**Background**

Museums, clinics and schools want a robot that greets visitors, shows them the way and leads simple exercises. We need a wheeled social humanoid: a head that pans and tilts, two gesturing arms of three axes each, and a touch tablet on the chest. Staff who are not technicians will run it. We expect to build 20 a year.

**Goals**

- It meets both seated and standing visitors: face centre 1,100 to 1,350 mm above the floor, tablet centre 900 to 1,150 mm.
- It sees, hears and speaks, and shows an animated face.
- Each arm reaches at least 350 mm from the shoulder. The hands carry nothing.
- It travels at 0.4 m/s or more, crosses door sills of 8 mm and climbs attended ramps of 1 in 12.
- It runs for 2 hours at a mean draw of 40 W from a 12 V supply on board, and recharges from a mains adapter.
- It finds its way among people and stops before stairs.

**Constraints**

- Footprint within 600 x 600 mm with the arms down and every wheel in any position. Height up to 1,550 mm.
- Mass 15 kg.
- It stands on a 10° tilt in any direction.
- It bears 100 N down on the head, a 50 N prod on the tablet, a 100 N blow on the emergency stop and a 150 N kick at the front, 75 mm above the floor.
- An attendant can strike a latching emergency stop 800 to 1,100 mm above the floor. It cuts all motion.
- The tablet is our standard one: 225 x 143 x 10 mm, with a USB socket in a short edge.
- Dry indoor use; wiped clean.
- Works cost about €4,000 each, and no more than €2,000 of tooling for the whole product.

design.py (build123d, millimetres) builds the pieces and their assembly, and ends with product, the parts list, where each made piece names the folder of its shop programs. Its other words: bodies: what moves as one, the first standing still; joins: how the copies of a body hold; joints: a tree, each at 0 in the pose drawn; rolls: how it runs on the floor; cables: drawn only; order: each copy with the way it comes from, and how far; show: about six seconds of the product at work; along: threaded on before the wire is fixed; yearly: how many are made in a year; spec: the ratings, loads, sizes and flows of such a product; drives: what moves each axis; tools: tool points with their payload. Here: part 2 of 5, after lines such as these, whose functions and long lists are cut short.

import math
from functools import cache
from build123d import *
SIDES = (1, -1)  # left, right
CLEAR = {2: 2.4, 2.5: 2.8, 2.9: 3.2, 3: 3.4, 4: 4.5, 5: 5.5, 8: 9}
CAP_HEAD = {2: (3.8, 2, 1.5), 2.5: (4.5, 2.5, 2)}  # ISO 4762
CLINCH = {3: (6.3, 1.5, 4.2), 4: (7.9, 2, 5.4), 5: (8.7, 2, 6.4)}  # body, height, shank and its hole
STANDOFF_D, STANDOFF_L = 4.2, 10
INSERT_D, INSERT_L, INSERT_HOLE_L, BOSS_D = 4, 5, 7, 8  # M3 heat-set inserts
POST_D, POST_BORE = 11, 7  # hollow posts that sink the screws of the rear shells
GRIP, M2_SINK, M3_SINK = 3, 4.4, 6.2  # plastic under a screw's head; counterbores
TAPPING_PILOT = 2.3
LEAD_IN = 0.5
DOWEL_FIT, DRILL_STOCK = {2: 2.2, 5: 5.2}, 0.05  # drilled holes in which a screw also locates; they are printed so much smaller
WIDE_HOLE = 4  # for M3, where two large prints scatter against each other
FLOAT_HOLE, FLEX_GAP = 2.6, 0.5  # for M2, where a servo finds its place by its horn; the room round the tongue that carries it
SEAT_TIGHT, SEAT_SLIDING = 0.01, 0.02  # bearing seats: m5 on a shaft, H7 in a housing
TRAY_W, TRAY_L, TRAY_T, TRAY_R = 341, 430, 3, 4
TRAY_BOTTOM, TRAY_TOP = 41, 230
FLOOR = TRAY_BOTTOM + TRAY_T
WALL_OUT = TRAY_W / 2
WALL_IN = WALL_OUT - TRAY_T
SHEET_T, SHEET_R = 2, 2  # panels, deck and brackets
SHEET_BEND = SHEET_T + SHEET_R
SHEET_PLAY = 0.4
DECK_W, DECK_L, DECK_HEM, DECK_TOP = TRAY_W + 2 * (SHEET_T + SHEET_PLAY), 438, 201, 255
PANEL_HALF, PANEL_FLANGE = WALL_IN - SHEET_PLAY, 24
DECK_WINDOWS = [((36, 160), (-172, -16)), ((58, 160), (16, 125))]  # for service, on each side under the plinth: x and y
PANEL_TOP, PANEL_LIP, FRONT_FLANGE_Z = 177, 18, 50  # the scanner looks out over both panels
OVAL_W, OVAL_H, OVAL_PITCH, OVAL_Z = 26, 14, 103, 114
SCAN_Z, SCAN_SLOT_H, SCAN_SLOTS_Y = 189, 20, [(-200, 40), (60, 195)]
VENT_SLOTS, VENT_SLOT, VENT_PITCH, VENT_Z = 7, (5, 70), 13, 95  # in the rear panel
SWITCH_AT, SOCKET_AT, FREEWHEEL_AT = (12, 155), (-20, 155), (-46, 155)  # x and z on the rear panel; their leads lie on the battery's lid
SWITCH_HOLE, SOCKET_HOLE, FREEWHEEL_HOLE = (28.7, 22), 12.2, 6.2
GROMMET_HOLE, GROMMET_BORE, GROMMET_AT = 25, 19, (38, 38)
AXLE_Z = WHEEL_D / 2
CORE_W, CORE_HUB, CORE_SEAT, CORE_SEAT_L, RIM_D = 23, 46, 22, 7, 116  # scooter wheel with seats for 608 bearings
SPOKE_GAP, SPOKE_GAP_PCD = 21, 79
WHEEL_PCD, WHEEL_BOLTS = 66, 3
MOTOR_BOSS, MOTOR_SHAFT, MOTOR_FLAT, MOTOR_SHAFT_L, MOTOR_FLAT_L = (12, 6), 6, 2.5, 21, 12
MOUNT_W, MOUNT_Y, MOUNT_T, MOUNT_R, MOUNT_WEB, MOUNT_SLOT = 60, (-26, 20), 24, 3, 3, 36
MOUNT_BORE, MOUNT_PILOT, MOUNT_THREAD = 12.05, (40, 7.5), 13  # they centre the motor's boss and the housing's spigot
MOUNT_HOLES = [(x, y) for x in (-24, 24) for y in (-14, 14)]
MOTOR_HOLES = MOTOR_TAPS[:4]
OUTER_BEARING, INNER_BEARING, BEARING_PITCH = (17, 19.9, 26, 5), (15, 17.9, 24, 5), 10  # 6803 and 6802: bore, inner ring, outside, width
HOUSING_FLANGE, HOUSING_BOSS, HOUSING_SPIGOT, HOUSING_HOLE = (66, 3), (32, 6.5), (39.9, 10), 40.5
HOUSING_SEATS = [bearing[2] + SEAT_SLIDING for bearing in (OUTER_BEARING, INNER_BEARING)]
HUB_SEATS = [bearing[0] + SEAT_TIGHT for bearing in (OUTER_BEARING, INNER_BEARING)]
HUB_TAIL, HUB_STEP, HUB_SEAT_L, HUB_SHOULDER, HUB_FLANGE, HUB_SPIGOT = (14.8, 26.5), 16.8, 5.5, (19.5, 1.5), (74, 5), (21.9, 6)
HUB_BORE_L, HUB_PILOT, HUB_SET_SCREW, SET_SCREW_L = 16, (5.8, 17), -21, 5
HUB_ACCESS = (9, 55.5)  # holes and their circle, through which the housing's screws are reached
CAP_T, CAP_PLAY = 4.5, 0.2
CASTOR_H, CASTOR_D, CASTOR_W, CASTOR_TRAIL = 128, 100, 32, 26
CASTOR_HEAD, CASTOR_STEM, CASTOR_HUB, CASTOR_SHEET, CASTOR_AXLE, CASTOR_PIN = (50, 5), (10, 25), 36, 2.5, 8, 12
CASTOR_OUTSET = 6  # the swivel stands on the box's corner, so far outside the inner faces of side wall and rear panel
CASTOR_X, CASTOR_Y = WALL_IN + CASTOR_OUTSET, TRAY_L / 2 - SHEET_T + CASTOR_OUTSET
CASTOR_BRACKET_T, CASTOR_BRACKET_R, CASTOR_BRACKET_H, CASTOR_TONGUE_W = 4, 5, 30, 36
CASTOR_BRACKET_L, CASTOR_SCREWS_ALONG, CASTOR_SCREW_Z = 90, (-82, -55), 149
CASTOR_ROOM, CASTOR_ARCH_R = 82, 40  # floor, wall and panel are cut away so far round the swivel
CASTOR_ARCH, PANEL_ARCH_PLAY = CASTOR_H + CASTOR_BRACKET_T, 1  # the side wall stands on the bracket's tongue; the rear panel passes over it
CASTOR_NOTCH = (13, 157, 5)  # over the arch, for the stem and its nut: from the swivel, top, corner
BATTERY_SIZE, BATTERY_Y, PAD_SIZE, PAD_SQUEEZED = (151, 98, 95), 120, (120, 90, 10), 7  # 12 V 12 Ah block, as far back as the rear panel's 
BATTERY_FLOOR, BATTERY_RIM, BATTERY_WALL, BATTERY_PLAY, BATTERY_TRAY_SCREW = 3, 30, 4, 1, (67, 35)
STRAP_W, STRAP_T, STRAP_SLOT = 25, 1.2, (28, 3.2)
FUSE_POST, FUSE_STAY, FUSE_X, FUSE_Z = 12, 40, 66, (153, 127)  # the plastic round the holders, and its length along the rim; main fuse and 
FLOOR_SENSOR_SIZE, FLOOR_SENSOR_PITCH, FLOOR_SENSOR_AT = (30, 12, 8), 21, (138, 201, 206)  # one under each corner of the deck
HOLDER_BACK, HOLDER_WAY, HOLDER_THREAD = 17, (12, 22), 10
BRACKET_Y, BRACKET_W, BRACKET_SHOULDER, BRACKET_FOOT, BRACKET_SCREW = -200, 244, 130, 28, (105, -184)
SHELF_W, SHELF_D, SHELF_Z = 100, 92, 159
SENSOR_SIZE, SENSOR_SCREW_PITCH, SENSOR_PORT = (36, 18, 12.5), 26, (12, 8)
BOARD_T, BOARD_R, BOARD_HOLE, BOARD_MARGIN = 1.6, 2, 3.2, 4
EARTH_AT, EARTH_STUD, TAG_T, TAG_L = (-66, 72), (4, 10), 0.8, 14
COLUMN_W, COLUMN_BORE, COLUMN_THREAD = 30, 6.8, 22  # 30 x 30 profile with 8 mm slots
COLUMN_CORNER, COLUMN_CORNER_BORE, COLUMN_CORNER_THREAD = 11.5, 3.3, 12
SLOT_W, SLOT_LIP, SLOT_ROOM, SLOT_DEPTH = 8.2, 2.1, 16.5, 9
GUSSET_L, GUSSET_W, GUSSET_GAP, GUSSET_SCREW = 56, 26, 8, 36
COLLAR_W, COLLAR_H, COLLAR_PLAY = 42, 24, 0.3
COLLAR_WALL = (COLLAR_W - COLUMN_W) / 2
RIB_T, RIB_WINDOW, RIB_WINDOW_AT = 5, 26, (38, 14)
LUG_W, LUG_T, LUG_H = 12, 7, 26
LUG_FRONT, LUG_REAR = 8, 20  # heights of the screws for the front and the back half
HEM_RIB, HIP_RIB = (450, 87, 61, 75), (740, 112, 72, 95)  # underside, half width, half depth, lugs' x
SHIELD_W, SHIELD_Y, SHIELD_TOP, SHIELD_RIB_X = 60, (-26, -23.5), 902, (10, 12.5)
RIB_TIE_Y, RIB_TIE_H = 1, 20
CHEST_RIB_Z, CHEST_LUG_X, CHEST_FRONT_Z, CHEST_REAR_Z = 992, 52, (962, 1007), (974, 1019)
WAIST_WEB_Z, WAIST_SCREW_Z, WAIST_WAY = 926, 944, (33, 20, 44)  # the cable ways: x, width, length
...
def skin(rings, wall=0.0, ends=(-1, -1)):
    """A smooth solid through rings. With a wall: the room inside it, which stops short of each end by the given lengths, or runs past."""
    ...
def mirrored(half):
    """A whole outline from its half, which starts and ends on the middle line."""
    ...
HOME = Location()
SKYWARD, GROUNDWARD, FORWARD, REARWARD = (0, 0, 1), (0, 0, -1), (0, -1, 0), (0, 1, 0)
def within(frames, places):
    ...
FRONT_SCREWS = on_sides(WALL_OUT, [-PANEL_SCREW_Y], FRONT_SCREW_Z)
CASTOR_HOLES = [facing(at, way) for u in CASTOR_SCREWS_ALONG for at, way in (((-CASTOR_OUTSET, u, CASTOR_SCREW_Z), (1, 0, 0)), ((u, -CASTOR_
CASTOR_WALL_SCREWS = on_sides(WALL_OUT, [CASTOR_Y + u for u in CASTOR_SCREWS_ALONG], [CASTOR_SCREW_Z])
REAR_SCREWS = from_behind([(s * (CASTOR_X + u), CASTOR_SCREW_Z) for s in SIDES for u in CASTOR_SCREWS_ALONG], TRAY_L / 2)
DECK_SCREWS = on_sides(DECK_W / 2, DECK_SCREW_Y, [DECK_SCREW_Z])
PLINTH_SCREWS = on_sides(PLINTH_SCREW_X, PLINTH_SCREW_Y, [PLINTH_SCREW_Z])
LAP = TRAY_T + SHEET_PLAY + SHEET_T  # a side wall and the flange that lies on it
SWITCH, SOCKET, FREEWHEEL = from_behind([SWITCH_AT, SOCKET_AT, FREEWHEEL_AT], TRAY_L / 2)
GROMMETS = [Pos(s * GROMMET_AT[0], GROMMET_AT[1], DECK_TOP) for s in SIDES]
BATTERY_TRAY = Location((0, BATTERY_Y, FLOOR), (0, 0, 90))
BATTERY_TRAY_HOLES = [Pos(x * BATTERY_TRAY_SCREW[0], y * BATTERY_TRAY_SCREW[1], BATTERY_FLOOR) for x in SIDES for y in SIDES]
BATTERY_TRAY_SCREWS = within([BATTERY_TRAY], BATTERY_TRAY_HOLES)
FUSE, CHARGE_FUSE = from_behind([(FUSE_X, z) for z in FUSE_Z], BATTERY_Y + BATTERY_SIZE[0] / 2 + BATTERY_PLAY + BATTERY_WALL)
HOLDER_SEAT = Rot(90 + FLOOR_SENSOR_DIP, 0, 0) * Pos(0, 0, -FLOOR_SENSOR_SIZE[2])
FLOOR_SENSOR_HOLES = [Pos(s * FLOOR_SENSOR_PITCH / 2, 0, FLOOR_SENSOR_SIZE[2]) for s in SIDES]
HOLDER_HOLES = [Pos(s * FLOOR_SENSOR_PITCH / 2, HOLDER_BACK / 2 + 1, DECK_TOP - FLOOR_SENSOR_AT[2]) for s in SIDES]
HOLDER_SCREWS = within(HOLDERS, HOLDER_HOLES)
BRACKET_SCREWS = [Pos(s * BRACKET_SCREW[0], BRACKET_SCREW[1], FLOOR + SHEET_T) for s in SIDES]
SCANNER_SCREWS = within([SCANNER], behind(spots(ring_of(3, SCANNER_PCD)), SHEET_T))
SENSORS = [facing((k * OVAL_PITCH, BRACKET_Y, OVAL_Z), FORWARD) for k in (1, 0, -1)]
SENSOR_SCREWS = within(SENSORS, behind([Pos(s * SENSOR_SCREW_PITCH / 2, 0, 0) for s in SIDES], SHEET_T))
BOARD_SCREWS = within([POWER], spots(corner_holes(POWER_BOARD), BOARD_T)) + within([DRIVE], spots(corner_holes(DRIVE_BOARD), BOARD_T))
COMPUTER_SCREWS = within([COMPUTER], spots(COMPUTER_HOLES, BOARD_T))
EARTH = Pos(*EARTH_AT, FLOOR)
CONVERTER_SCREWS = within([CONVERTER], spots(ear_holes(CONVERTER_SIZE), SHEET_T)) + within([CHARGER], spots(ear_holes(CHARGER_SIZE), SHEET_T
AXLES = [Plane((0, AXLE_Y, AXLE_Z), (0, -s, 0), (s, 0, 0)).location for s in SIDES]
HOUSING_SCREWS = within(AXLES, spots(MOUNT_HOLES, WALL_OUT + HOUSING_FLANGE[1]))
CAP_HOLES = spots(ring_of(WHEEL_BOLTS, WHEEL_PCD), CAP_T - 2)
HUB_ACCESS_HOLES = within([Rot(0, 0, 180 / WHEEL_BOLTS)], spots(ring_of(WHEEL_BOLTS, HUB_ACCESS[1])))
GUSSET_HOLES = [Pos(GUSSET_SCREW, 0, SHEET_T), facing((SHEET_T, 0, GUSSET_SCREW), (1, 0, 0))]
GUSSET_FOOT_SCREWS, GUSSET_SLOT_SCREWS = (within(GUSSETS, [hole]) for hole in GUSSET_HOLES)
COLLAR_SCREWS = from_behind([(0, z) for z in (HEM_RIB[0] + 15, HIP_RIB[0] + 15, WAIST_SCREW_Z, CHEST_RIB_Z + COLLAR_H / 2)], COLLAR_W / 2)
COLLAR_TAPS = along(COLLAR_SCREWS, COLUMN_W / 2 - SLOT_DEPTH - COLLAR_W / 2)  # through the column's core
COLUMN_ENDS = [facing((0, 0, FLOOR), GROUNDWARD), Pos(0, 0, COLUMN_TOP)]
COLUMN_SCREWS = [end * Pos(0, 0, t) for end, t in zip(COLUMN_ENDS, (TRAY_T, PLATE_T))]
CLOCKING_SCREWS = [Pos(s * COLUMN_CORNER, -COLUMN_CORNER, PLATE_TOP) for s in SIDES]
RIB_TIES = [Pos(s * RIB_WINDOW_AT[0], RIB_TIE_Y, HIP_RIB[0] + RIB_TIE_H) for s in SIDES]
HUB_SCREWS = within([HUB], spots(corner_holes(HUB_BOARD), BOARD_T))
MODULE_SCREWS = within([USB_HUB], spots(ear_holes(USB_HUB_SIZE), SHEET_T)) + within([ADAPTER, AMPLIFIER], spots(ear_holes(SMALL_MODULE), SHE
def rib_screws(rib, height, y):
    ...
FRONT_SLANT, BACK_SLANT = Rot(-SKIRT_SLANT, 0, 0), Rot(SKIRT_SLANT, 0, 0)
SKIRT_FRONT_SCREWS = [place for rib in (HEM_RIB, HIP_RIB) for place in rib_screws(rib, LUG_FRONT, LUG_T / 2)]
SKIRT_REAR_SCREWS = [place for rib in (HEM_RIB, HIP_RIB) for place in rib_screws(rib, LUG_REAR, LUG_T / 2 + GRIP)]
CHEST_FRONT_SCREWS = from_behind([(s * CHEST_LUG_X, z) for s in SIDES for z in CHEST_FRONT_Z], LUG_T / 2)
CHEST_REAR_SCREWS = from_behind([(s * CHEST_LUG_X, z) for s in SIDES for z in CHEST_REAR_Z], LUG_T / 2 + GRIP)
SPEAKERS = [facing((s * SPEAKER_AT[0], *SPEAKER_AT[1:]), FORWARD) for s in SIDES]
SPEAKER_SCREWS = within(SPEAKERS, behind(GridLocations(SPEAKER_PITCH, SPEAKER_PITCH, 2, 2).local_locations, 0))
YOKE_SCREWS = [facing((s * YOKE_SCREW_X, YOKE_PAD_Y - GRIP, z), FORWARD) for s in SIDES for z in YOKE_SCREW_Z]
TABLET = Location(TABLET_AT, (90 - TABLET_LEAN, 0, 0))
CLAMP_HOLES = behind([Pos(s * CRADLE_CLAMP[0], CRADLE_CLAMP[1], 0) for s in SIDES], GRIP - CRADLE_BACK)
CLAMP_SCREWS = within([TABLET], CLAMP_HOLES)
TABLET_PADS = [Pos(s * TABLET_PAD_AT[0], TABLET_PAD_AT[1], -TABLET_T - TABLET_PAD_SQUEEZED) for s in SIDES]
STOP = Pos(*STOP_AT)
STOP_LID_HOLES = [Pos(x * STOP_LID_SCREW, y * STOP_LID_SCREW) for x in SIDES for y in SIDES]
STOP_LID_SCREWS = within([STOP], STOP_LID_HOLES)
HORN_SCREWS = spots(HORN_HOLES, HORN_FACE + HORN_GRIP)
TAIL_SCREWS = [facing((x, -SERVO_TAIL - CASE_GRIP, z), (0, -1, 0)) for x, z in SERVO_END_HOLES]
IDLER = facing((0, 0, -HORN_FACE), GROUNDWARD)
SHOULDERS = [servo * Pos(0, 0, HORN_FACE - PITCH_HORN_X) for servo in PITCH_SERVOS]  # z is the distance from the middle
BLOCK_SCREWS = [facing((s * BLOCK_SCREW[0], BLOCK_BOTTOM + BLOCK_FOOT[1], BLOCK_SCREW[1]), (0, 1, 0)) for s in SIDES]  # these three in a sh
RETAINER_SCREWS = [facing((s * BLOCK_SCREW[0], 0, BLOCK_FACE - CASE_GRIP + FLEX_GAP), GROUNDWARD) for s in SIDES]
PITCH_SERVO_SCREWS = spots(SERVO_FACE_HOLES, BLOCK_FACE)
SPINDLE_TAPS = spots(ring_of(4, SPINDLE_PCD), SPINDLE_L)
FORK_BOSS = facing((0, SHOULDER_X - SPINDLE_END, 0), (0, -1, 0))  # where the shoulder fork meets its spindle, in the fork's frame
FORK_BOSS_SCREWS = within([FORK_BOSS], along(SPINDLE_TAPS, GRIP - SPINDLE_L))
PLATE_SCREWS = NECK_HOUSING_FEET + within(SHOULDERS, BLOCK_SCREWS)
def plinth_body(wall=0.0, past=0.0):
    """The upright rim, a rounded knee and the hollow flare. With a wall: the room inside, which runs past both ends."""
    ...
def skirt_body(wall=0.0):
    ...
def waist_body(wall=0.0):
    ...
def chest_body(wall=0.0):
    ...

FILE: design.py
@cache
def hood_body(wall=0.0):
    return skin(head_rings(HOOD), wall, (-1, 3))


def seam_lips(rows, spans):
    """Strips inside a front half that reach past the seam into the back half."""
    fine, strips = eased(rows, 120), []
    for low, high in spans:
        edge = [(half * (1 - abs((y0 + y1) / (y1 - y0)) ** fullness) ** (1 / fullness) - SHELL_WALL, z) for z, half, y0, y1, fullness in fine if low <= z <= high]
        edge = [*edge[:-2:3], edge[-1]]
        for s in SIDES:
            for y, length, out in ((-SEAM / 2, -5, 0.8), (-SEAM, 4, -0.5)):
                outline = [(s * (x + out), y, z) for x, z in edge] + [(s * (x - 2), y, z) for x, z in edge[::-1]]
                strips.append(Solid.extrude(Face(Wire.make_polygon(outline)), (0, length, 0)))
    return strips


# ================================================================ base box
def castor_arch(swivel, height):
    """The opening in a wall that a castor swings through, with a notch for its nut; both run out past the wall's end."""
    half, top, corner = CASTOR_NOTCH
    with BuildSketch() as arch:
        with Locations((swivel + math.copysign(CASTOR_ROOM, swivel), 0)):
            RectangleRounded(4 * CASTOR_ROOM, 2 * height, CASTOR_ARCH_R)
        with Locations((swivel, 0)):
            RectangleRounded(2 * half, 2 * top, corner)
    return arch.sketch


@cache
def make_chassis_tray():
    flat = WALL_IN - TRAY_R
    with BuildPart() as tray:
        add(block((-flat, flat), (-TRAY_L / 2, TRAY_L / 2), (TRAY_BOTTOM, FLOOR)))
        add([flange((s * flat, 0, TRAY_BOTTOM), (s, 0, 0), SKYWARD, TRAY_L, TRAY_TOP - TRAY_BOTTOM, TRAY_T, TRAY_R) for s in SIDES])
        with BuildSketch(Plane.YZ):
            for front, back in SCAN_SLOTS_Y:  # the scanner's view to the sides
                with Locations(((front + back) / 2, SCAN_Z)):
                    RectangleRounded(back - front, SCAN_SLOT_H, 3)
        extrude(amount=TRAY_W, both=True, mode=CUT)
        for s in SIDES:  # the castors swivel in the open rear corners
            with BuildSketch(Plane.XY.offset(TRAY_BOTTOM)):
                with Locations((s * (CASTOR_X + CASTOR_ROOM), CASTOR_Y + CASTOR_ROOM)):
                    RectangleRounded(4 * CASTOR_ROOM, 4 * CASTOR_ROOM, CASTOR_ROOM)
            extrude(amount=TRAY_T + TRAY_R, mode=CUT)
            extrude(Plane.YZ.offset(s * WALL_IN) * castor_arch(CASTOR_Y, CASTOR_ARCH), 2 * TRAY_T, both=True, mode=CUT)
        add(block((-CASTOR_X, CASTOR_X), (TRAY_L / 2 - SHEET_T, TRAY_L), (TRAY_BOTTOM, FLOOR)), mode=CUT)  # the rear panel's foot lies against this edge
        with BuildSketch(Plane(BATTERY_TRAY)):
            with GridLocations(0, BATTERY_SIZE[1] + STRAP_SLOT[1], 1, 2):
                RectangleRounded(*STRAP_SLOT, 1)
        extrude(amount=-TRAY_T, mode=CUT)
        bore(FRONT_SCREWS + CASTOR_WALL_SCREWS + HOUSING_SCREWS, CLEAR[4], -7, 0)
        bore(AXLES, HOUSING_HOLE, WALL_IN, WALL_OUT)
        bore(DECK_SCREWS, CLINCH[4][2], -LAP, 0)
        bore(COLUMN_SCREWS[:1], CLEAR[8], -TRAY_T, 0)
        bore(BOARD_SCREWS + COMPUTER_SCREWS, STANDOFF_D, -BOARD_T - STANDOFF_L, 0)
        bore(CONVERTER_SCREWS + BRACKET_SCREWS + BATTERY_TRAY_SCREWS, CLINCH[4][2], -2 * TRAY_T, 0)
        bore([EARTH], EARTH_STUD[0], -TRAY_T, 0)
    return tray.part


@cache
def make_front_panel():
    """It stands between the side walls, with a flange at its top and one at each side."""
    y, flat, low, high, foot, relief = -TRAY_L / 2, PANEL_HALF - SHEET_BEND, FLOOR + SHEET_PLAY, PANEL_TOP - SHEET_BEND, FRONT_FLANGE_Z, 2
    with BuildPart() as panel:
        with BuildSketch(Plane.XZ.offset(-y)) as face:
            Polygon(*mirrored([(0, low), (PANEL_HALF, low), (PANEL_HALF, foot), (flat - relief, foot), (flat - relief, foot + relief), (flat, foot + relief),
                               (flat, high - relief), (flat - relief, high - relief), (flat - relief, high), (0, high)]), align=None)
            fillet(face.vertices().group_by(Axis.Y)[0], TRAY_R)
            with Locations((0, OVAL_Z)), GridLocations(OVAL_PITCH, 0, len(SENSORS), 1):  # windows of the range sensors
                SlotOverall(OVAL_W, OVAL_H, mode=CUT)
        extrude(amount=SHEET_T, dir=REARWARD)
        add([flange((s * flat, y, (foot + high) / 2), (s, 0, 0), REARWARD, high - foot - 2 * relief, PANEL_FLANGE) for s in SIDES])
        add(flange((0, y, high), SKYWARD, REARWARD, 2 * (flat - relief), PANEL_LIP))
        bore(FRONT_SCREWS, CLINCH[4][2], -LAP, 0)
    return panel.part


@cache
def make_rear_panel():
    """It is screwed to the castors' brackets, and ties them and the side walls together."""
    y, high = TRAY_L / 2, PANEL_TOP - SHEET_BEND
    with BuildPart() as panel:
        with BuildSketch(Plane.XZ.offset(-y)) as face:
            Polygon(*mirrored([(0, TRAY_BOTTOM), (PANEL_HALF, TRAY_BOTTOM), (PANEL_HALF, high), (0, high)]), align=None)
            add([castor_arch(s * CASTOR_X, CASTOR_ARCH + PANEL_ARCH_PLAY) for s in SIDES], mode=CUT)
            fillet(face.vertices().group_by(Axis.Y)[0], TRAY_R)
            with Locations((0, VENT_Z)), GridLocations(VENT_PITCH, 0, VENT_SLOTS, 1):
                SlotOverall(*VENT_SLOT[::-1], rotation=90, mode=CUT)
            with Locations(SWITCH_AT):
                Rectangle(*SWITCH_HOLE, mode=CUT)
        extrude(amount=SHEET_T, dir=FORWARD)
        add(flange((0, y, high), SKYWARD, FORWARD, 2 * PANEL_HALF, PANEL_LIP))
        bore([SOCKET], SOCKET_HOLE, -SHEET_T, 0)
        bore([FREEWHEEL], FREEWHEEL_HOLE, -SHEET_T, 0)
        bore(REAR_SCREWS, CLEAR[4], -SHEET_T, 0)
    return panel.part


def relieved_plate(x, y, relief=2):
    """A flat of half sizes x and y, notched at its corners where two bends meet."""
    with BuildSketch() as flat:
        Rectangle(2 * x, 2 * y)
        with GridLocations(2 * x, 2 * y, 2, 2):
            Rectangle(2 * relief, 2 * relief, mode=CUT)
    return flat.sketch


@cache
def make_deck():
    x, y, drop = DECK_W / 2 - SHEET_BEND, DECK_L / 2 - SHEET_BEND, DECK_TOP - DECK_HEM
    ears, wider = (DECK_HEM, DECK_TOP - SHEET_BEND - 2), SHEET_R - 0.5  # the flanges widen until they nearly meet at the corners
    with BuildPart() as deck:
        extrude(Pos(0, 0, DECK_TOP) * relieved_plate(x, y), -SHEET_T)
        for s in SIDES:
            add(flange((s * x, 0, DECK_TOP), (s, 0, 0), GROUNDWARD, 2 * y - 4, drop))
            add(flange((0, s * y, DECK_TOP), (0, s, 0), GROUNDWARD, 2 * x - 4, drop))
            add(block((s * DECK_W / 2, s * (DECK_W / 2 - SHEET_T)), (-y - wider, y + wider), ears))
            add(block((-x - wider, x + wider), (s * DECK_L / 2, s * (DECK_L / 2 - SHEET_T)), ears))
        fillet([edge for edge in deck.edges().group_by(Axis.Z)[0] if edge.length < 2 * SHEET_T], wider)
        with BuildSketch(Plane.XY.offset(DECK_TOP)):
            RectangleRounded(COLUMN_W + 1, COLUMN_W + 1, 1)
            for (x0, x1), (y0, y1) in DECK_WINDOWS:
                with Locations((0, (y0 + y1) / 2)), GridLocations(x0 + x1, 0, 2, 1):
                    RectangleRounded(x1 - x0, y1 - y0, 10)
        extrude(amount=-SHEET_T, mode=CUT)
        bore(GROMMETS, GROMMET_HOLE, -SHEET_T, 0)
        bore(GUSSET_FOOT_SCREWS, CLINCH[5][2], -2 * SHEET_T, 0)
        bore(DECK_SCREWS, CLEAR[4], -SHEET_T, 0)
        bore(HOLDER_SCREWS, CLEAR[2.9], -SHEET_T, 0)
        bore(PLINTH_SCREWS, CLINCH[4][2], -7, 0)
    return deck.part


@cache
def make_castor_bracket():
    """A gusset in the box's corner, about the castor's swivel: one flange is screwed to the side wall, the other takes the rear panel,
    and a tongue between them reaches out under the side wall to the castor. It suits both sides."""
    t, r = CASTOR_BRACKET_T, CASTOR_BRACKET_R
    far, edge, side = -CASTOR_BRACKET_L, -CASTOR_OUTSET - t - r, CASTOR_TONGUE_W / 8 ** 0.5
    floor = edge - t / 2  # of the reliefs between tongue and flanges
    root = floor - 2 * side
    near = root - t
    half = [(edge, far), (edge, near), (floor, near), (floor, root), (side, -side)]
    with BuildPart() as bracket:
        with BuildSketch(Plane.XY.offset(CASTOR_H)) as plate:
            Polygon(*half, *((y, x) for x, y in half[::-1]), align=None)
            fillet([corner for corner in plate.vertices() if abs(max(corner.X, corner.Y) - floor) < 0.01], t / 3)
            Circle(CASTOR_TONGUE_W / 2)
            Circle(CASTOR_STEM[0] / 2 + 0.25, mode=CUT)
        extrude(amount=t)
        middle = (near + far) / 2
        add([flange(at, outward, SKYWARD, near - far, CASTOR_BRACKET_H, t, r) for at, outward in (((edge, middle, CASTOR_H), (1, 0, 0)), ((middle, edge, CASTOR_H), REARWARD))])
        bore(CASTOR_HOLES, CLINCH[4][2], -t, 0)
    return bracket.part

@cache
def make_battery_tray():
    """Its rim holds the battery on all four sides, and a post at the plus end carries both fuses, above the castor's swing."""
    length, width = (size + 2 * BATTERY_PLAY for size in BATTERY_SIZE[:2])
    side, end, out = width / 2, length / 2 + BATTERY_WALL, FUSE_X + FUSE_POST
    top, low = FUSE_Z[0] + FUSE_POST - FLOOR, FUSE_Z[1] - FUSE_POST - FLOOR
    with BuildPart() as tray:
        with BuildSketch():
            RectangleRounded(length + 2 * BATTERY_WALL, width + 2 * BATTERY_WALL, 2)
        extrude(amount=BATTERY_RIM)
        with BuildSketch(Plane.XY.offset(BATTERY_FLOOR)):
            RectangleRounded(length, width, 2)
        extrude(amount=BATTERY_RIM, mode=CUT)
        chamfer(tray.faces().sort_by(Axis.Z)[-1].inner_wires()[0].edges(), 1)
        with BuildSketch(Plane((end, 0, 0), (0, -1, 0), (-1, 0, 0))):
            Polygon((side, 0), (side + BATTERY_WALL, 0), (side + BATTERY_WALL, low - out + side), (out, low), (out, top), (side, top), align=None)
        extrude(amount=BATTERY_WALL)
        with BuildSketch(Plane.XZ.offset(side)):
            Polygon((end - FUSE_STAY, 0), (end, 0), (end, top), (end - FUSE_POST, top), (end - FUSE_STAY, BATTERY_RIM), align=None)
        extrude(amount=BATTERY_WALL, dir=FORWARD)
        bore(within([BATTERY_TRAY.inverse()], [FUSE, CHARGE_FUSE]), SOCKET_HOLE, -BATTERY_WALL, 0)
        with GridLocations(0, BATTERY_SIZE[1] + STRAP_SLOT[1], 1, 2):
            Box(*STRAP_SLOT, BATTERY_RIM, align=UP, mode=CUT)
        bore(BATTERY_TRAY_HOLES, CLEAR[4], -BATTERY_FLOOR, 0)
    return tray.part


@cache
def make_battery_pad():
    with BuildPart() as pad:
        with BuildSketch():
            RectangleRounded(*PAD_SIZE[:2], 5)
        extrude(amount=PAD_SIZE[2])
    return pad.part


@cache
def make_sensor_bracket():
    """Its upright carries the three range sensors, its shelf the laser scanner."""
    low, high = FLOOR + SHEET_BEND, SHELF_Z - SHEET_BEND
    with BuildPart() as bracket:
        with BuildSketch(Plane.XZ.offset(-BRACKET_Y)):
            Polygon(*mirrored([(0, low), (BRACKET_W / 2, low), (BRACKET_W / 2, BRACKET_SHOULDER), (SHELF_W / 2, high - 12), (SHELF_W / 2, high), (0, high)]), align=None)
            with Locations((0, AXLE_Z + 4)), GridLocations(OVAL_PITCH + 10, 0, 2, 1):
                SlotOverall(84, 32, mode=CUT)
            with Locations((0, OVAL_Z)), GridLocations(OVAL_PITCH, 0, len(SENSORS), 1):
                RectangleRounded(*SENSOR_PORT, 1, mode=CUT)
        extrude(amount=SHEET_T, dir=REARWARD)
        add(flange((0, BRACKET_Y, low), GROUNDWARD, REARWARD, BRACKET_W, BRACKET_FOOT))
        add(flange((0, BRACKET_Y, high), SKYWARD, REARWARD, SHELF_W, SHELF_D))
        bore(SENSOR_SCREWS + SCANNER_SCREWS, CLEAR[3], -SHEET_T, 0)
        bore(BRACKET_SCREWS, CLEAR[4], -SHEET_T, 0)
    return bracket.part


@cache
def make_floor_sensor_holder():
    """It hangs under the deck, about the middle of its sensor's face, and aims it toward -y and down."""
    width, height, _ = FLOOR_SENSOR_SIZE
    (y0, z0), (y1, z1) = (tuple((HOLDER_SEAT * Pos(0, s * height / 2)).position)[1:] for s in SIDES)
    top = DECK_TOP - SHEET_T - FLOOR_SENSOR_AT[2]
    with BuildPart() as holder:
        with BuildSketch(Plane.YZ):
            Polygon((y0, z0), (y1, z1), (HOLDER_BACK, z0), (HOLDER_BACK, top), (y0, top), align=None)
        extrude(amount=width / 2, both=True)
        Box(HOLDER_WAY[0], 2 * HOLDER_BACK, HOLDER_WAY[1], align=UP, mode=CUT)  # for the lead's plug
        bore(within([HOLDER_SEAT], along(FLOOR_SENSOR_HOLES, -FLOOR_SENSOR_SIZE[2])) + along(HOLDER_HOLES, -SHEET_T), TAPPING_PILOT, -HOLDER_THREAD, 0)
    return holder.part


# ================================================================ wheel drive
@cache
def make_motor_mount():
    """A bridge: the gear motor sits on its web, the bearing housing centres in its legs, and the hub's set screw is reached between them."""
    with BuildPart() as mount:
        with BuildSketch():
            with Locations((0, sum(MOUNT_Y) / 2)):
                RectangleRounded(MOUNT_W, MOUNT_Y[1] - MOUNT_Y[0], MOUNT_R)
        extrude(amount=MOUNT_T)
        add(block((-MOUNT_SLOT / 2, MOUNT_SLOT / 2), MOUNT_Y, (MOUNT_WEB, MOUNT_T)), mode=CUT)
        bore([HOME], MOUNT_BORE, 0, MOUNT_WEB)
        bore([HOME], MOUNT_PILOT[0], MOUNT_T - MOUNT_PILOT[1], MOUNT_T)
        bore(spots(MOTOR_HOLES), CLEAR[3], 0, MOUNT_WEB)
        bore(spots(MOUNT_HOLES, MOUNT_T), 4, -MOUNT_THREAD, 0)  # M4
        bore(spots(MOUNT_HOLES), 3.3, 0, MOUNT_T)
    return mount.part


@cache
def make_bearing_housing():
    """The outer bearing sits on a shoulder and locates the hub; the inner one finds its place in the plain bore."""
    (flange_d, flange_t), (boss_d, top), (spigot_d, spigot_l), c = HOUSING_FLANGE, HOUSING_BOSS, HOUSING_SPIGOT, LEAD_IN
    (outer, inner), floor = (d / 2 for d in HOUSING_SEATS), top - OUTER_BEARING[3]
    with BuildPart() as housing:
        revolve(turned([(inner, -spigot_l), (spigot_d / 2 - c, -spigot_l), (spigot_d / 2, c - spigot_l), (spigot_d / 2, 0), (flange_d / 2, 0), (flange_d / 2, flange_t - c),
                        (flange_d / 2 - c, flange_t), (boss_d / 2, flange_t), (boss_d / 2, top - c), (boss_d / 2 - c, top), (outer + c, top), (outer, top - c), (outer, floor),
                        (inner + BUSH_LEAD_IN, floor), (inner, floor - BUSH_LEAD_IN)]))
        bore(spots(MOUNT_HOLES), CLEAR[4], 0, flange_t)
    return housing.part


@cache
def make_wheel_hub():
    (tail_d, tail_l), (shoulder_d, shoulder_l), (flange_d, flange_t), (spigot_d, spigot_l), c = HUB_TAIL, HUB_SHOULDER, HUB_FLANGE, HUB_SPIGOT, LEAD_IN
    (outer, inner), face, r, step = (d / 2 for d in HUB_SEATS), shoulder_l + flange_t, MOTOR_SHAFT / 2, -BEARING_PITCH
    with BuildPart() as hub:
        revolve(turned([(0, HUB_BORE_L - tail_l), (r, HUB_BORE_L - tail_l), (r, c - tail_l), (r + c, -tail_l), (tail_d / 2 - c, -tail_l), (tail_d / 2, c - tail_l),
                        (tail_d / 2, step - HUB_SEAT_L - c), (inner, step - HUB_SEAT_L), (inner, step), (HUB_STEP / 2, step), (HUB_STEP / 2, -HUB_SEAT_L - c), (outer, -HUB_SEAT_L),
                        (outer, 0), (shoulder_d / 2, 0), (shoulder_d / 2, shoulder_l), (flange_d / 2 - c, shoulder_l), (flange_d / 2, shoulder_l + c), (flange_d / 2, face),
                        (spigot_d / 2, face), (spigot_d / 2, face + spigot_l - c), (spigot_d / 2 - c, face + spigot_l), (0, face + spigot_l)]))
        bore([HOME], HUB_PILOT[0], -tail_l, HUB_PILOT[1] - tail_l)
        bore(spots(ring_of(WHEEL_BOLTS, WHEEL_PCD)), 3, shoulder_l, face)  # M3
        bore(HUB_ACCESS_HOLES, HUB_ACCESS[0], shoulder_l, face)
        bore([facing((0, 0, HUB_SET_SCREW), (0, -1, 0))], 4, 0, tail_d)  # M4
    return hub.part


@cache
def make_hub_cap():
    """It clamps the wheel to the hub, and drives it by three lugs that fill every second gap between the spokes."""
    lugs, lug_r, lug_l = ring_of(WHEEL_BOLTS, SPOKE_GAP_PCD), SPOKE_GAP / 2 - CAP_PLAY, CORE_W - CAP_PLAY
    with BuildPart() as cap:
        with BuildSketch():
            Circle(HUB_FLANGE[0] / 2)
            with Locations(*lugs):
                Circle(lug_r)
        extrude(amount=CAP_T)
        chamfer(cap.edges().group_by(Axis.Z)[-1], 1)
        with Locations(*lugs):
            Cylinder(lug_r, lug_l - 1, align=DOWN)
            with Locations((0, 0, -lug_l)):
                Cone(lug_r - 1, lug_r, 1, align=UP)
        add(rod(HOME, CORE_SEAT - 2 * CAP_PLAY, -HUB_SPIGOT[1], 0))
        bore([HOME], CORE_SEAT - 7, -HUB_SPIGOT[1], 0)
        bore(spots(ring_of(WHEEL_BOLTS, SPOKE_GAP_PCD + 6)), 9, -CORE_W, 0)
        sunk(CAP_HOLES, 3, POST_BORE, CORE_W + CAP_T)
    return cap.part


# ================================================================ column and ribs
def column_outline():
    """A 30 x 30 profile with four 8 mm T-slots."""
    h, w, room = COLUMN_W / 2, SLOT_W / 2, SLOT_ROOM / 2
    slot = [(h, w), (h - SLOT_LIP, w), (h - SLOT_LIP, room), (h - 4.6, room), (h - SLOT_DEPTH, w)]
    side = [(h, 1 - h), *((x, -y) for x, y in slot), *slot[::-1], (h, h - 1)]
    return [(x * c - y * s, x * s + y * c) for c, s in ((1, 0), (0, 1), (-1, 0), (0, -1)) for x, y in side]


@cache
def make_column():
    with BuildPart() as column:
        with BuildSketch(Plane.XY.offset(FLOOR)):
            Polygon(*column_outline(), align=None)
            Circle(COLUMN_BORE / 2, mode=CUT)
            with GridLocations(2 * COLUMN_CORNER, 2 * COLUMN_CORNER, 2, 2):
                Circle(COLUMN_CORNER_BORE / 2, mode=CUT)
        extrude(amount=COLUMN_TOP - FLOOR)
        bore(COLUMN_ENDS, 8, -COLUMN_THREAD, 0)  # M8
        bore(CLOCKING_SCREWS, 4, -PLATE_T - COLUMN_CORNER_THREAD, 0)  # M4
        bore(COLLAR_TAPS, 5, 2 * SLOT_DEPTH - COLUMN_W, 0)  # M5; these set the heights of the ribs and the waist
    return column.part


@cache
def make_gusset():
    y, edge, near = GUSSET_W / 2 + SHEET_T, SHEET_BEND, GUSSET_GAP
    with BuildPart() as gusset:
        with BuildSketch(Plane.XZ.offset(-y)):
            Polygon((near, edge), (GUSSET_L, edge), (GUSSET_L, edge + 10), (edge + 10, GUSSET_L), (edge, GUSSET_L), (edge, near), (near, near), align=None)
        extrude(amount=SHEET_T, dir=FORWARD)
        middle = (near + GUSSET_L) / 2
        add(flange((middle, y, edge), GROUNDWARD, FORWARD, GUSSET_L - near, GUSSET_W))
        add(flange((edge, y, middle), (-1, 0, 0), FORWARD, GUSSET_L - near, GUSSET_W))
        bore(GUSSET_HOLES, CLEAR[5], -SHEET_T, 0)
    return gusset.part


def collar(z0, z1, screw):
    """Adds a square collar to the piece that is being built; its screw sets the height, and draws the rear wall against the column."""
    inner = COLUMN_W / 2 + COLLAR_PLAY
    with BuildSketch(Plane.XY.offset(z0)) as outside:
        RectangleRounded(COLLAR_W, COLLAR_W, 4)
    extrude(outside.sketch, z1 - z0)
    add(block((-inner, inner), (-inner - COLLAR_PLAY, COLUMN_W / 2), (z0 - 10, z1)), mode=CUT)
    bore([screw], DOWEL_FIT[5] - DRILL_STOCK, -COLLAR_WALL, 0)


def skirt_rib(rib, screw, hole):
    """An oval former with a collar, cable windows and two lugs for the skirt's halves."""
    z, half, depth, lug_x = rib
    with BuildPart() as former:
        with BuildSketch(Plane.XY.offset(z)):
            Ellipse(half, depth)
            with Locations((0, RIB_WINDOW_AT[1])), GridLocations(2 * RIB_WINDOW_AT[0], 0, 2, 1):
                Circle(RIB_WINDOW / 2, mode=CUT)
            with Locations((0, -depth + 23)):
                SlotOverall(half - 10, 20, mode=CUT)
        extrude(amount=RIB_T)
        collar(z, z + COLLAR_H, screw)
        add([block((s * lug_x - LUG_W / 2, s * lug_x + LUG_W / 2), (-LUG_T / 2, LUG_T / 2), (z, z + RIB_T + LUG_H)) for s in SIDES])
        bore(rib_screws(rib, LUG_FRONT, LUG_T / 2), hole, -LUG_T, 0)
        bore(rib_screws(rib, LUG_REAR, LUG_T / 2), INSERT_D, -LUG_T, 0)
    return former.part


@cache
def make_hem_rib():
    return skirt_rib(HEM_RIB, COLLAR_SCREWS[0], WIDE_HOLE)


@cache
def make_hip_rib():
    """It also carries the hub board, three modules, the weight of the harness, and a shield that hides it behind the waist's opening."""
    z = HIP_RIB[0]
    feet = along(HUB_SCREWS, -BOARD_T) + along(MODULE_SCREWS, -SHEET_T)
    with BuildPart() as rib:
        add(skirt_rib(HIP_RIB, COLLAR_SCREWS[1], CLEAR[3]))
        add(block((-SHIELD_W / 2, SHIELD_W / 2), SHIELD_Y, (z, SHIELD_TOP)))
        add([block([s * x for x in SHIELD_RIB_X], (SHIELD_Y[0], -COLUMN_W / 2 - 2 * COLLAR_PLAY), (z, SHIELD_TOP - 20)) for s in SIDES])  # the column backs them
        add([saddle(tie, -RIB_TIE_H, 8) for tie in RIB_TIES])
        add([rod(foot, 7, -MODULE_FOOT - 1, 0) for foot in feet])
        bore(feet, TAPPING_PILOT, -MODULE_FOOT - RIB_T, 0)
    return rib.part


@cache
def make_chest_rib():
    """It carries both halves of the chest, and the loudspeakers on a baffle behind the column, so that no lead goes to a shell."""
    (x, y, z), half, seats = SPEAKER_AT, SPEAKER_W / 2 + 1, along(SPEAKER_SCREWS, -SHEET_T)
    face = y - SHEET_T
    with BuildPart() as rib:
        add(block((-CHEST_LUG_X, CHEST_LUG_X), (-LUG_T / 2, LUG_T / 2), (CHEST_RIB_Z, CHEST_RIB_Z + COLLAR_H)))
        add([block((s * CHEST_LUG_X - LUG_W / 2, s * CHEST_LUG_X + LUG_W / 2), (-LUG_T / 2, LUG_T / 2), (CHEST_FRONT_Z[0] - 6, CHEST_REAR_Z[1] + 6)) for s in SIDES])
        with BuildSketch(Plane.XZ.offset(-face)):
            with Locations((0, z)):
                RectangleRounded(2 * (x + half), 2 * half, 4)
        extrude(amount=BAFFLE_T, dir=FORWARD)
        add(block((-BAFFLE_STAY / 2, BAFFLE_STAY / 2), (COLUMN_W / 2, face), (CHEST_RIB_Z, z + half)))
        with BuildSketch(Plane.YZ):
            Polygon((face, z - half), (face, z + half), (COLUMN_W / 2 + 1, z + half), (COLUMN_W / 2 + 1, CHEST_RIB_Z - 4), (face - BAFFLE_T, z - half), align=None)
        extrude(amount=BAFFLE_T / 2, both=True)
        add([rod(seat, BAFFLE_BOSS[0], -BAFFLE_BOSS[1], 0) for seat in seats])
        bore(SPEAKERS, SPEAKER_HOLE, 0, SHEET_T + BAFFLE_BOSS[1])
        bore(seats, TAPPING_PILOT, -BAFFLE_BOSS[1], 0)
        collar(CHEST_RIB_Z, CHEST_RIB_Z + COLLAR_H, COLLAR_SCREWS[3])
        bore(CHEST_FRONT_SCREWS, CLEAR[3], -LUG_T, 0)
        bore(along(CHEST_REAR_SCREWS, -GRIP), INSERT_D, -LUG_T, 0)
    return rib.part


@cache
def make_shoulder_plate():
    wide = NECK_HOUSING_FOOT[1]
    with BuildPart() as plate:
        with BuildSketch(Plane.XY.offset(COLUMN_TOP)) as outline:
            Polygon(*mirrored([(0, -PLATE_Y), (wide, -PLATE_Y), (PLATE_HALF, -PLATE_END), (PLATE_HALF, PLATE_END), (wide, PLATE_Y), (PLATE_NOTCH, PLATE_Y), (PLATE_NOTCH, COLUMN_W / 2), (0, COLUMN_W / 2)]), align=None)
            fillet([corner for corner in outline.vertices() if abs(corner.X) > 1], 2)
        extrude(amount=PLATE_T)
        bore(COLUMN_SCREWS[1:], CLEAR[8], -PLATE_T, 0)
        bore(CLOCKING_SCREWS, CLEAR[4], -PLATE_T, 0)
        bore(PLATE_SCREWS, CLINCH[3][2], -NECK_FOOT_T - PLATE_T, 0)
    return plate.part


# ================================================================ plinth, skirt, waist, chest
@cache
def make_plinth():
    with BuildPart() as plinth:
        add(plinth_body())
        add(plinth_body(PLINTH_WALL, 2), mode=CUT)
        bore(PLINTH_SCREWS, CLEAR[4], -5, 2)
    return plinth.part


def half_space(s):
    """All that lies behind (s = 1) or before the seam."""
    return block((-200, 200), (s * SEAM / 2, s * 200), (400, 1200))


def front_half(outer, room, screws):
    """A shell's front half, with a boss and an insert's hole before each of the ribs' screws."""
    seats = behind(screws, LUG_T)
    with BuildPart() as half:
        add(outer)
        add(room.cut(*(rod(seat, BOSS_D, 0, 100) for seat in seats)), mode=CUT)
        add(half_space(-1), mode=Mode.INTERSECT)
        bore(seats, INSERT_D, 0, INSERT_HOLE_L)
    return half.part


def back_half(outer, room, screws, extras=()):
    """A shell's back half, with a hollow post for each screw."""
    with BuildPart() as half:
        add(outer)
        add(room.cut(*(rod(screw, POST_D, -GRIP, 100) for screw in screws), *extras), mode=CUT)
        add(half_space(1), mode=Mode.INTERSECT)
        sunk(screws, 3, POST_BORE, above=100)
    return half.part


@cache
def make_skirt_front():
    with BuildPart() as skirt:
        add(FRONT_SLANT * front_half(skirt_body(), skirt_body(SHELL_WALL), SKIRT_FRONT_SCREWS))
        add(FRONT_SLANT * waist_body(-0.6), mode=CUT)
        add([FRONT_SLANT * lip for lip in seam_lips(SKIRT, SKIRT_LIPS)])
    return skirt.part


@cache
def make_skirt_back():
    with BuildPart() as skirt:
        add(BACK_SLANT * back_half(skirt_body(), skirt_body(SHELL_WALL), SKIRT_REAR_SCREWS))
        add(BACK_SLANT * waist_body(-0.6), mode=CUT)
        bore(within([BACK_SLANT], SKIRT_REAR_SCREWS[:2]), WIDE_HOLE, -GRIP, 0)
    return skirt.part


def stop_pod(wall, seats=()):
    """The pod's outside, or with a wall the room in it; its front end lies inside the waist."""
    (width, lid, corner), (_, y, z) = STOP_LID, STOP_AT
    with BuildPart() as pod:
        with BuildSketch(Plane.XY.offset(POD_BOTTOM + wall)):
            with Locations((0, y + width / 2 - wall)):
                RectangleRounded(width - 2 * wall, y + width / 2 - COLLAR_W / 2, corner - wall, align=(Align.CENTER, Align.MAX))
        extrude(amount=z - lid - POD_BOTTOM - 2 * wall)
        fillet(pod.edges().group_by(Axis.Z)[0], corner - 2 - wall)
        for seat in seats:
            add(seat * block((-BOSS_D / 2, BOSS_D), (-BOSS_D / 2, BOSS_D), (-INSERT_HOLE_L - wall, 0)), mode=CUT)
    return pod.part


@cache
def make_waist():
    """The stop button's pod stands out from its back; two webs lead the moment of a blow into the column."""
    web = block((-80, 80), (-80, 80), (WAIST_WEB_Z, WAIST_WEB_Z + 3))
    seats = [seat * Rot(0, 0, turn) for seat, turn in zip(along(STOP_LID_SCREWS, -STOP_LID[1]), (0, -90, 90, 180))]
    with BuildPart() as waist:
        with BuildSketch(Plane.XZ.offset(25)):
            Polygon(*mirrored(VENT_RIM), align=None)
        extrude(amount=80, dir=FORWARD)
        add(waist_body(-VENT_RIM_H), mode=Mode.INTERSECT)
        add(waist_body())
        add(stop_pod(0))
        add(waist_body(SHELL_WALL).cut(web), mode=CUT)
        add(stop_pod(SHELL_WALL, seats), mode=CUT)
        with BuildSketch(Plane(STOP)):
            RectangleRounded(*POD_MOUTH, 4)
        extrude(amount=-STOP_LID[1] - 2 * SHELL_WALL, mode=CUT)
        bore(seats, INSERT_D, -INSERT_HOLE_L, 0)
        with BuildSketch(Plane.YZ.offset(POD_WEB_X[0]), Plane.YZ.offset(-POD_WEB_X[1])):
            Polygon((COLUMN_W / 2 + 1, POD_BOTTOM), (STOP_AT[1] - POD_MOUTH[1] / 2, POD_BOTTOM), (COLLAR_W, POD_BOTTOM + POD_WEB_H), (COLUMN_W / 2, POD_BOTTOM + POD_WEB_H),
                    (COLUMN_W / 2, POD_BOTTOM + 2), align=None)
        extrude(amount=POD_WEB_X[1] - POD_WEB_X[0])
        add(block((-80, 80), (WAIST_MOUTH[1], 80), (WAIST[0][0] - 10, WAIST_MOUTH[0])), mode=CUT)
        with BuildSketch(Plane.XZ.offset(25)):
            Polygon(*mirrored(VENT), align=None)
        extrude(amount=80, dir=FORWARD, mode=CUT)
        with BuildSketch(Plane.XY.offset(WAIST_WEB_Z)):
            with GridLocations(2 * WAIST_WAY[0], 0, 2, 1):
                RectangleRounded(*WAIST_WAY[1:], 5)
        extrude(amount=3, mode=CUT)
        collar(WAIST_WEB_Z, WAIST_SCREW_Z + 8, COLLAR_SCREWS[2])
    return waist.part


@cache
def make_stop_lid():
    """The yellow ground of the stop button, which is mounted and wired on it before it is laid on the pod."""
    width, thick, corner = STOP_LID
    with BuildPart() as lid:
        with BuildSketch():
            RectangleRounded(width, width, corner)
            Circle(STOP_HOLE / 2, mode=CUT)
        extrude(amount=-thick)
        chamfer(lid.faces().sort_by(Axis.Z)[-1].outer_wire().edges(), 1)
        bore(STOP_LID_HOLES, CLEAR[3], -thick, 0)
    return lid.part


def shaft_openings():
    """Cuts the chest's openings for the turntable and the two shoulder bearings."""
    bore([Pos(0, 0, CHEST_TOP)], TURNTABLE_D + 3, -6, 2)
    bore(SHOULDERS, SHOULDER_RING + 1, PLATE_HALF - 2, CHEST_HALF + 2)


@cache
def make_chest_front():
    pads = along(YOKE_SCREWS, -GRIP)
    with BuildPart() as chest:
        add(front_half(chest_body(), chest_body(SHELL_WALL), CHEST_FRONT_SCREWS))
        add([rod(pad, BOSS_D + 1, -INSERT_HOLE_L - 1.5, 0) for pad in pads])
        bore(pads, INSERT_D, -INSERT_HOLE_L, 0)
        shaft_openings()
        bore([TABLET * Pos(*TABLET_CABLE_AT, 0)], CABLE_HOLE, -55, 0)
        add(seam_lips(CHEST, CHEST_LIPS))
    return chest.part


@cache
def make_chest_back():
    x, y, z = SPEAKER_AT
    ducts = [speaker * make_sleeve(SPEAKER_HOLE, SPEAKER_HOLE + 2 * DUCT_WALL, -30, -DUCT_GAP) for speaker in SPEAKERS]
    with BuildPart() as chest:
        add(back_half(chest_body(), chest_body(SHELL_WALL), CHEST_REAR_SCREWS, ducts))
        shaft_openings()
        with BuildSketch(Plane.XZ.offset(-y)):  # sound slots
            with Locations((x, z), (-x, z)), GridLocations(0, 5, 1, 5):
                SlotOverall(26, 2.6)
        extrude(amount=20, dir=REARWARD, mode=CUT)
        with BuildSketch(Plane.XY.offset(CHEST_TOP + 2)):  # the cables' slots open to the seam, so this half comes off without unthreading them
            with Locations((0, NECK_CABLE_AT[1])):
                SlotCenterToCenter(2 * NECK_CABLE_AT[0] + 2, NECK_SLOT)
                Rectangle(NECK_SLOT, NECK_CABLE_AT[1], align=(Align.CENTER, Align.MAX))
        extrude(amount=-12, mode=CUT)
        with BuildSketch(Plane.YZ):
            with Locations((0, SHOULDER_Z)):
                SlotCenterToCenter(2 * ARM_CABLE_Y, RIBBON_SLOT)
        extrude(amount=CHEST_HALF + 2, both=True, mode=CUT)
    return chest.part


def tablet_hooks(s, root):
    """Two hooks over the tablet's upper (s = 1) or lower edge, in its frame; their posts rise from z = root."""
    spans = [(x * CRADLE_W / 2, x * (CRADLE_W / 2 - HOOK_W)) for x in SIDES]
    return [*(block(span, (s * CRADLE_EDGE, s * (CRADLE_EDGE + HOOK_POST)), (root, HOOK_LIP)) for span in spans),
            *(block(span, (s * (CRADLE_EDGE - HOOK_REACH), s * CRADLE_EDGE), (0, HOOK_LIP)) for span in spans)]

@cache
def make_yoke():
    """The pale band over the chest, with the cradle: the tablet lies on two foam pads, under the upper hooks and between two end stops."""
    def outline(grow, z):
        return Face(closed_curve(oval(z, -CHEST_HALF - grow, CHEST_HALF + grow, CHEST_Y[0] - grow, CHEST_Y[1] + grow, CHEST_FULL)))

    end, (stop_t, stop_w, stop_h), y = TABLET_W / 2 + CRADLE_PLAY, CRADLE_STOP, CRADLE_CLAMP[1]
    with BuildPart() as cradle:
        with BuildSketch(Plane.XY.offset(CRADLE_BACK)):
            Rectangle(CRADLE_W, 2 * CRADLE_EDGE)
            with Locations((0, y)):
                Rectangle(2 * end, stop_w)
            with Locations((0, 12)):
                RectangleRounded(70, 70, 8, mode=CUT)
            with Locations((0, y - 4)):
                RectangleRounded(100, 24, 8, mode=CUT)
        extrude(amount=CRADLE_PLATE)
        add(tablet_hooks(1, CRADLE_BACK))
        add([block((s * end, s * (end + stop_t)), (y - stop_w / 2, y + stop_w / 2), (CRADLE_BACK, CRADLE_FRONT + stop_h)) for s in SIDES])
        with Locations(*TABLET_PADS):
            Box(TABLET_PAD[0] + 1, TABLET_PAD[1] + 1, TABLET_PAD[2], align=UP, mode=CUT)
    with BuildPart() as yoke:
        extrude(outline(SHELL_WALL + 0.2, YOKE_Z[0]), YOKE_Z[1] - YOKE_Z[0], dir=SKYWARD)
        add(block((-100, 100), (YOKE_BACK, 100), YOKE_Z), mode=CUT)
        add(block((-60, 60), (-50, -36), (YOKE_Z[0], YOKE_Z[0] + 12)))
        add([rod(screw, POST_D, -GRIP, 40) for screw in YOKE_SCREWS])
        add([block((s * YOKE_SCREW_X - 1.5, s * YOKE_SCREW_X + 1.5), (YOKE_PAD_Y - 1, -80), (YOKE_SCREW_Z[0], YOKE_Z[0] + 1)) for s in SIDES])
        add(TABLET * block((-150, 150), (-100, CRADLE_EDGE), (CRADLE_BACK + 1, 60)), mode=CUT)
        add(TABLET * cradle.part)
        extrude(outline(0.2, YOKE_Z[0] - 10), 50, dir=SKYWARD, mode=CUT)
        sunk(YOKE_SCREWS, 3, POST_BORE, above=40)
        bore(along(CLAMP_SCREWS, -GRIP), INSERT_D, -CRADLE_PLATE, 0)
    return yoke.part


@cache
def make_tablet_clamp():
    """In the tablet's frame. It carries the lower hooks, and its screws draw it against the cradle's back."""
    (x, y), low = CRADLE_CLAMP, -CRADLE_EDGE - HOOK_POST
    with BuildPart() as clamp:
        with BuildSketch(Plane.XY.offset(CRADLE_BACK)) as outline:
            Polygon(*mirrored([(0, low), (CRADLE_W / 2 + 2, low), (x + 7, y - 8), (x + 7, y + 7), (x - 20, y + 7), (x - 42, low + 14), (0, low + 14)]), align=None)
            fillet([corner for corner in outline.vertices() if abs(corner.X) > 1], 3)
        extrude(amount=-GRIP)
        add(tablet_hooks(-1, CRADLE_BACK))
        bore(CLAMP_HOLES, CLEAR[3], -GRIP, 0)
    return clamp.part


# ================================================================ servo brackets, in the servo's own frame
@cache
def make_idler_bush():
    (journal_d, journal_l), (flange_d, flange_t), c = BUSH_JOURNAL, BUSH_FLANGE, BUSH_LEAD_IN
    with BuildPart() as bush:
        revolve(turned([(CLEAR[3] / 2, 0), (journal_d / 2 - c, 0), (journal_d / 2, c), (journal_d / 2, journal_l), (flange_d / 2, journal_l),
                        (flange_d / 2, journal_l + flange_t), (CLEAR[3] / 2, journal_l + flange_t)]))
    return bush.part


def servo_fork(base=FORK_BASE):
    """A fork over a servo's horn and idler; its base lies toward +y."""
    horn_side, idler_side = HORN_FACE + CHEEK_T, -HORN_FACE - FORK_PLAY - CHEEK_T
    with BuildPart() as fork:
        with BuildSketch(Plane.XY.offset(idler_side)):
            Circle(CHEEK_R)
            Rectangle(2 * CHEEK_R, FORK_THROAT + base, align=(Align.CENTER, Align.MIN))
        extrude(amount=horn_side - idler_side)
        fillet(fork.edges().filter_by(Axis.X).group_by(Axis.Y)[-1], 4)
        add(block((-20, 20), (-20, FORK_THROAT), (idler_side + CHEEK_T, HORN_FACE)), mode=CUT)
        fillet([e for e in fork.edges().filter_by(Axis.X) if abs(e.center().Y - FORK_THROAT) < 0.01], 2)
        tips = [e for e in fork.edges().filter_by(GeomType.CIRCLE) if abs(e.radius - CHEEK_R) < 0.01 and idler_side + 1 < e.center().Z < horn_side - 1]
        chamfer(tips, FORK_LEAD_IN)
        with BuildSketch(Plane.XY.offset(HORN_FACE)):  # the horn slides home in a half-round seat
            Rectangle(2 * (CHEEK_R - FORK_LEAD_IN), CHEEK_R, align=(Align.CENTER, Align.MIN))
            Circle(HORN_SEAT[0] / 2, mode=CUT)
        extrude(amount=-HORN_SEAT[1])
        bore([HOME], CHEEK_DISH[0], horn_side - CHEEK_DISH[1], horn_side)
        bore(HORN_SCREWS, DOWEL_FIT[2] - DRILL_STOCK, -HORN_GRIP, 0)
        bore(HORN_SCREWS, M2_SINK, 0, CHEEK_T)
        bore([HOME], HORN_SHAFT, HORN_FACE, horn_side)
        bore([IDLER], BUSH_JOURNAL[0] + BUSH_PLAY, 0, 10)
        bore([IDLER], BUSH_FLANGE[0] + 2 * BUSH_PLAY, BUSH_JOURNAL[1] - FORK_PLAY, 10)
    return fork.part


def peg(place):
    """The peg that an arm tube slips over, standing on a place; its screw goes in along y."""
    with BuildPart() as stub:
        with BuildSketch():
            RectangleRounded(TUBE_W - 2 * (TUBE_WALL + PEG_PLAY), TUBE_D - 2 * (TUBE_WALL + PEG_PLAY), TUBE_R - TUBE_WALL)
        extrude(amount=PEG_L)
        chamfer(stub.edges().group_by(Axis.Z)[-1], 1)
        bore([facing((0, 0, PEG_L / 2), REARWARD)], TAPPING_PILOT, -TUBE_D, TUBE_D)
    return place * stub.part


@cache
def make_shoulder_fork():
    with BuildPart() as fork:
        add(servo_fork())
        bore([FORK_BOSS], SPINDLE_SEAT + SPINDLE_PLAY, -FORK_BASE, 0)
        bore(within([FORK_BOSS], spots(HORN_HOLES)), M2_SINK, 0, CAP_HEAD[2][1] + FLEX_GAP)  # over the heads of the spindle's own screws
        sunk(FORK_BOSS_SCREWS, 3, M3_SINK, above=FORK_BASE)
    return fork.part


@cache
def make_shoulder_spindle():
    """It stands on the pitch servo's horn, and carries the arm in two bearings, so that the servo only turns it."""
    (spigot_d, spigot_l), seat, collar, c = HORN_SPIGOT, SPINDLE_SEAT / 2, SPINDLE_COLLAR / 2, BUSH_LEAD_IN
    low, high = SPINDLE_COLLAR_Z
    with BuildPart() as spindle:
        revolve(turned([(0, -spigot_l), (spigot_d / 2 - c, -spigot_l), (spigot_d / 2, c - spigot_l), (spigot_d / 2, 0), (seat - c, 0), (seat, c), (seat, low), (collar, low),
                        (collar, high), (seat, high), (seat, SPINDLE_L - c), (seat - c, SPINDLE_L), (0, SPINDLE_L)]))
        bore(spots(HORN_HOLES), CLEAR[2], 0, SPINDLE_L)
        bore(SPINDLE_TAPS, 3, -SPINDLE_THREAD, 0)  # M3
        bore(SPINDLE_TAPS, 2.5, -SPINDLE_L, 0)
    return spindle.part


@cache
def make_shoulder_block():
    """In a shoulder's frame. The spindle's bearings slide into its bore, up to the lip; its foot stands on the shoulder plate."""
    (lip_d, lip_t), seat, top = SHOULDER_LIP, PITCH_BEARING[2] + SEAT_SLIDING, SHOULDER_RING / 2
    with BuildPart() as body:
        with BuildSketch(Plane.XY.offset(BLOCK_FOOT[0])) as outline:
            with Locations((0, top)):
                Rectangle(2 * BLOCK_HALF, top - BLOCK_BOTTOM, align=(Align.CENTER, Align.MAX))
            fillet(outline.vertices().group_by(Axis.Y)[-1], BLOCK_R[0])
            fillet(outline.vertices().group_by(Axis.Y)[0], BLOCK_R[1])
            with Locations((0, BLOCK_WINDOW_Y)):  # the servo's screws are reached through it
                RectangleRounded(*BLOCK_WINDOW, mode=CUT)
        extrude(amount=PLATE_HALF - BLOCK_FOOT[0])
        add(block((-BLOCK_HALF, BLOCK_HALF), (BLOCK_BOTTOM + BLOCK_FOOT[1], top), (BLOCK_FOOT[0], BLOCK_FACE)), mode=CUT)
        add(rod(HOME, SHOULDER_RING, PLATE_HALF, BLOCK_LIP + lip_t))
        revolve(turned([(0, BLOCK_FACE), (seat / 2 + BUSH_LEAD_IN, BLOCK_FACE), (seat / 2, BLOCK_FACE + BUSH_LEAD_IN), (seat / 2, BLOCK_LIP), (lip_d / 2, BLOCK_LIP),
                        (lip_d / 2, BLOCK_LIP + lip_t), (0, BLOCK_LIP + lip_t)]), mode=CUT)
        bore(RETAINER_SCREWS, 3, BLOCK_FACE - PLATE_HALF - CASE_GRIP, 0)  # M3
        bore(BLOCK_SCREWS, CLEAR[3], -BLOCK_FOOT[1], 0)
    return body.part


@cache
def make_bearing_retainer():
    """Its band shuts the bearings into the block. Its tongue takes the pitch servo's torque, and gives along the axis, so that the horn carries nothing else."""
    back, band, (tip, root) = BLOCK_FACE - CASE_GRIP, RETAINER_BAND / 2, TONGUE_Y
    with BuildPart() as retainer:
        with BuildSketch(Plane.XY.offset(back + FLEX_GAP)):
            Polygon(*mirrored([(0, tip), (TONGUE_W / 2, tip), (TONGUE_W / 2, root), (BLOCK_HALF, -band), (BLOCK_HALF, band), (SHOULDER_RING / 4, SHOULDER_RING / 2), (0, SHOULDER_RING / 2)]), align=None)
        extrude(amount=CASE_GRIP - 2 * FLEX_GAP)
        add(block((-BLOCK_HALF, BLOCK_HALF), (-band, band), (back + FLEX_GAP, BLOCK_FACE)))
        add(block((-TONGUE_W / 2, TONGUE_W / 2), TONGUE_Y, (back, BLOCK_FACE)))
        bore([HOME], SHOULDER_LIP[0], back, BLOCK_FACE)
        bore(RETAINER_SCREWS, CLEAR[3], -CASE_GRIP, 0)
        bore(PITCH_SERVO_SCREWS, FLOAT_HOLE, -CASE_GRIP, 0)
    return retainer.part


@cache
def make_elbow_fork():
    with BuildPart() as fork:
        add(servo_fork())
        add(peg(Plane((0, FORK_THROAT + FORK_BASE, 0), (0, 0, 1), (0, 1, 0)).location))
    return fork.part


@cache
def make_elbow_cradle():
    width, depth, thick = ELBOW_CRADLE
    with BuildPart() as cradle:
        with BuildSketch(Plane.XZ.offset(SERVO_TAIL + thick)):
            RectangleRounded(depth, width, 4)
        extrude(amount=-thick - 5)
        chamfer(cradle.edges().group_by(Axis.Y)[0], 1.5)
        add(block((-depth, depth), (-SERVO_TAIL, 0), (-SERVO_COVER - 0.3, SERVO_COVER + 0.3)), mode=CUT)
        add(peg(Plane((0, -SERVO_TAIL - thick, 0), (0, 0, 1), (0, -1, 0)).location))
        sunk(TAIL_SCREWS, 2, M2_SINK, CASE_GRIP)
    return cradle.part
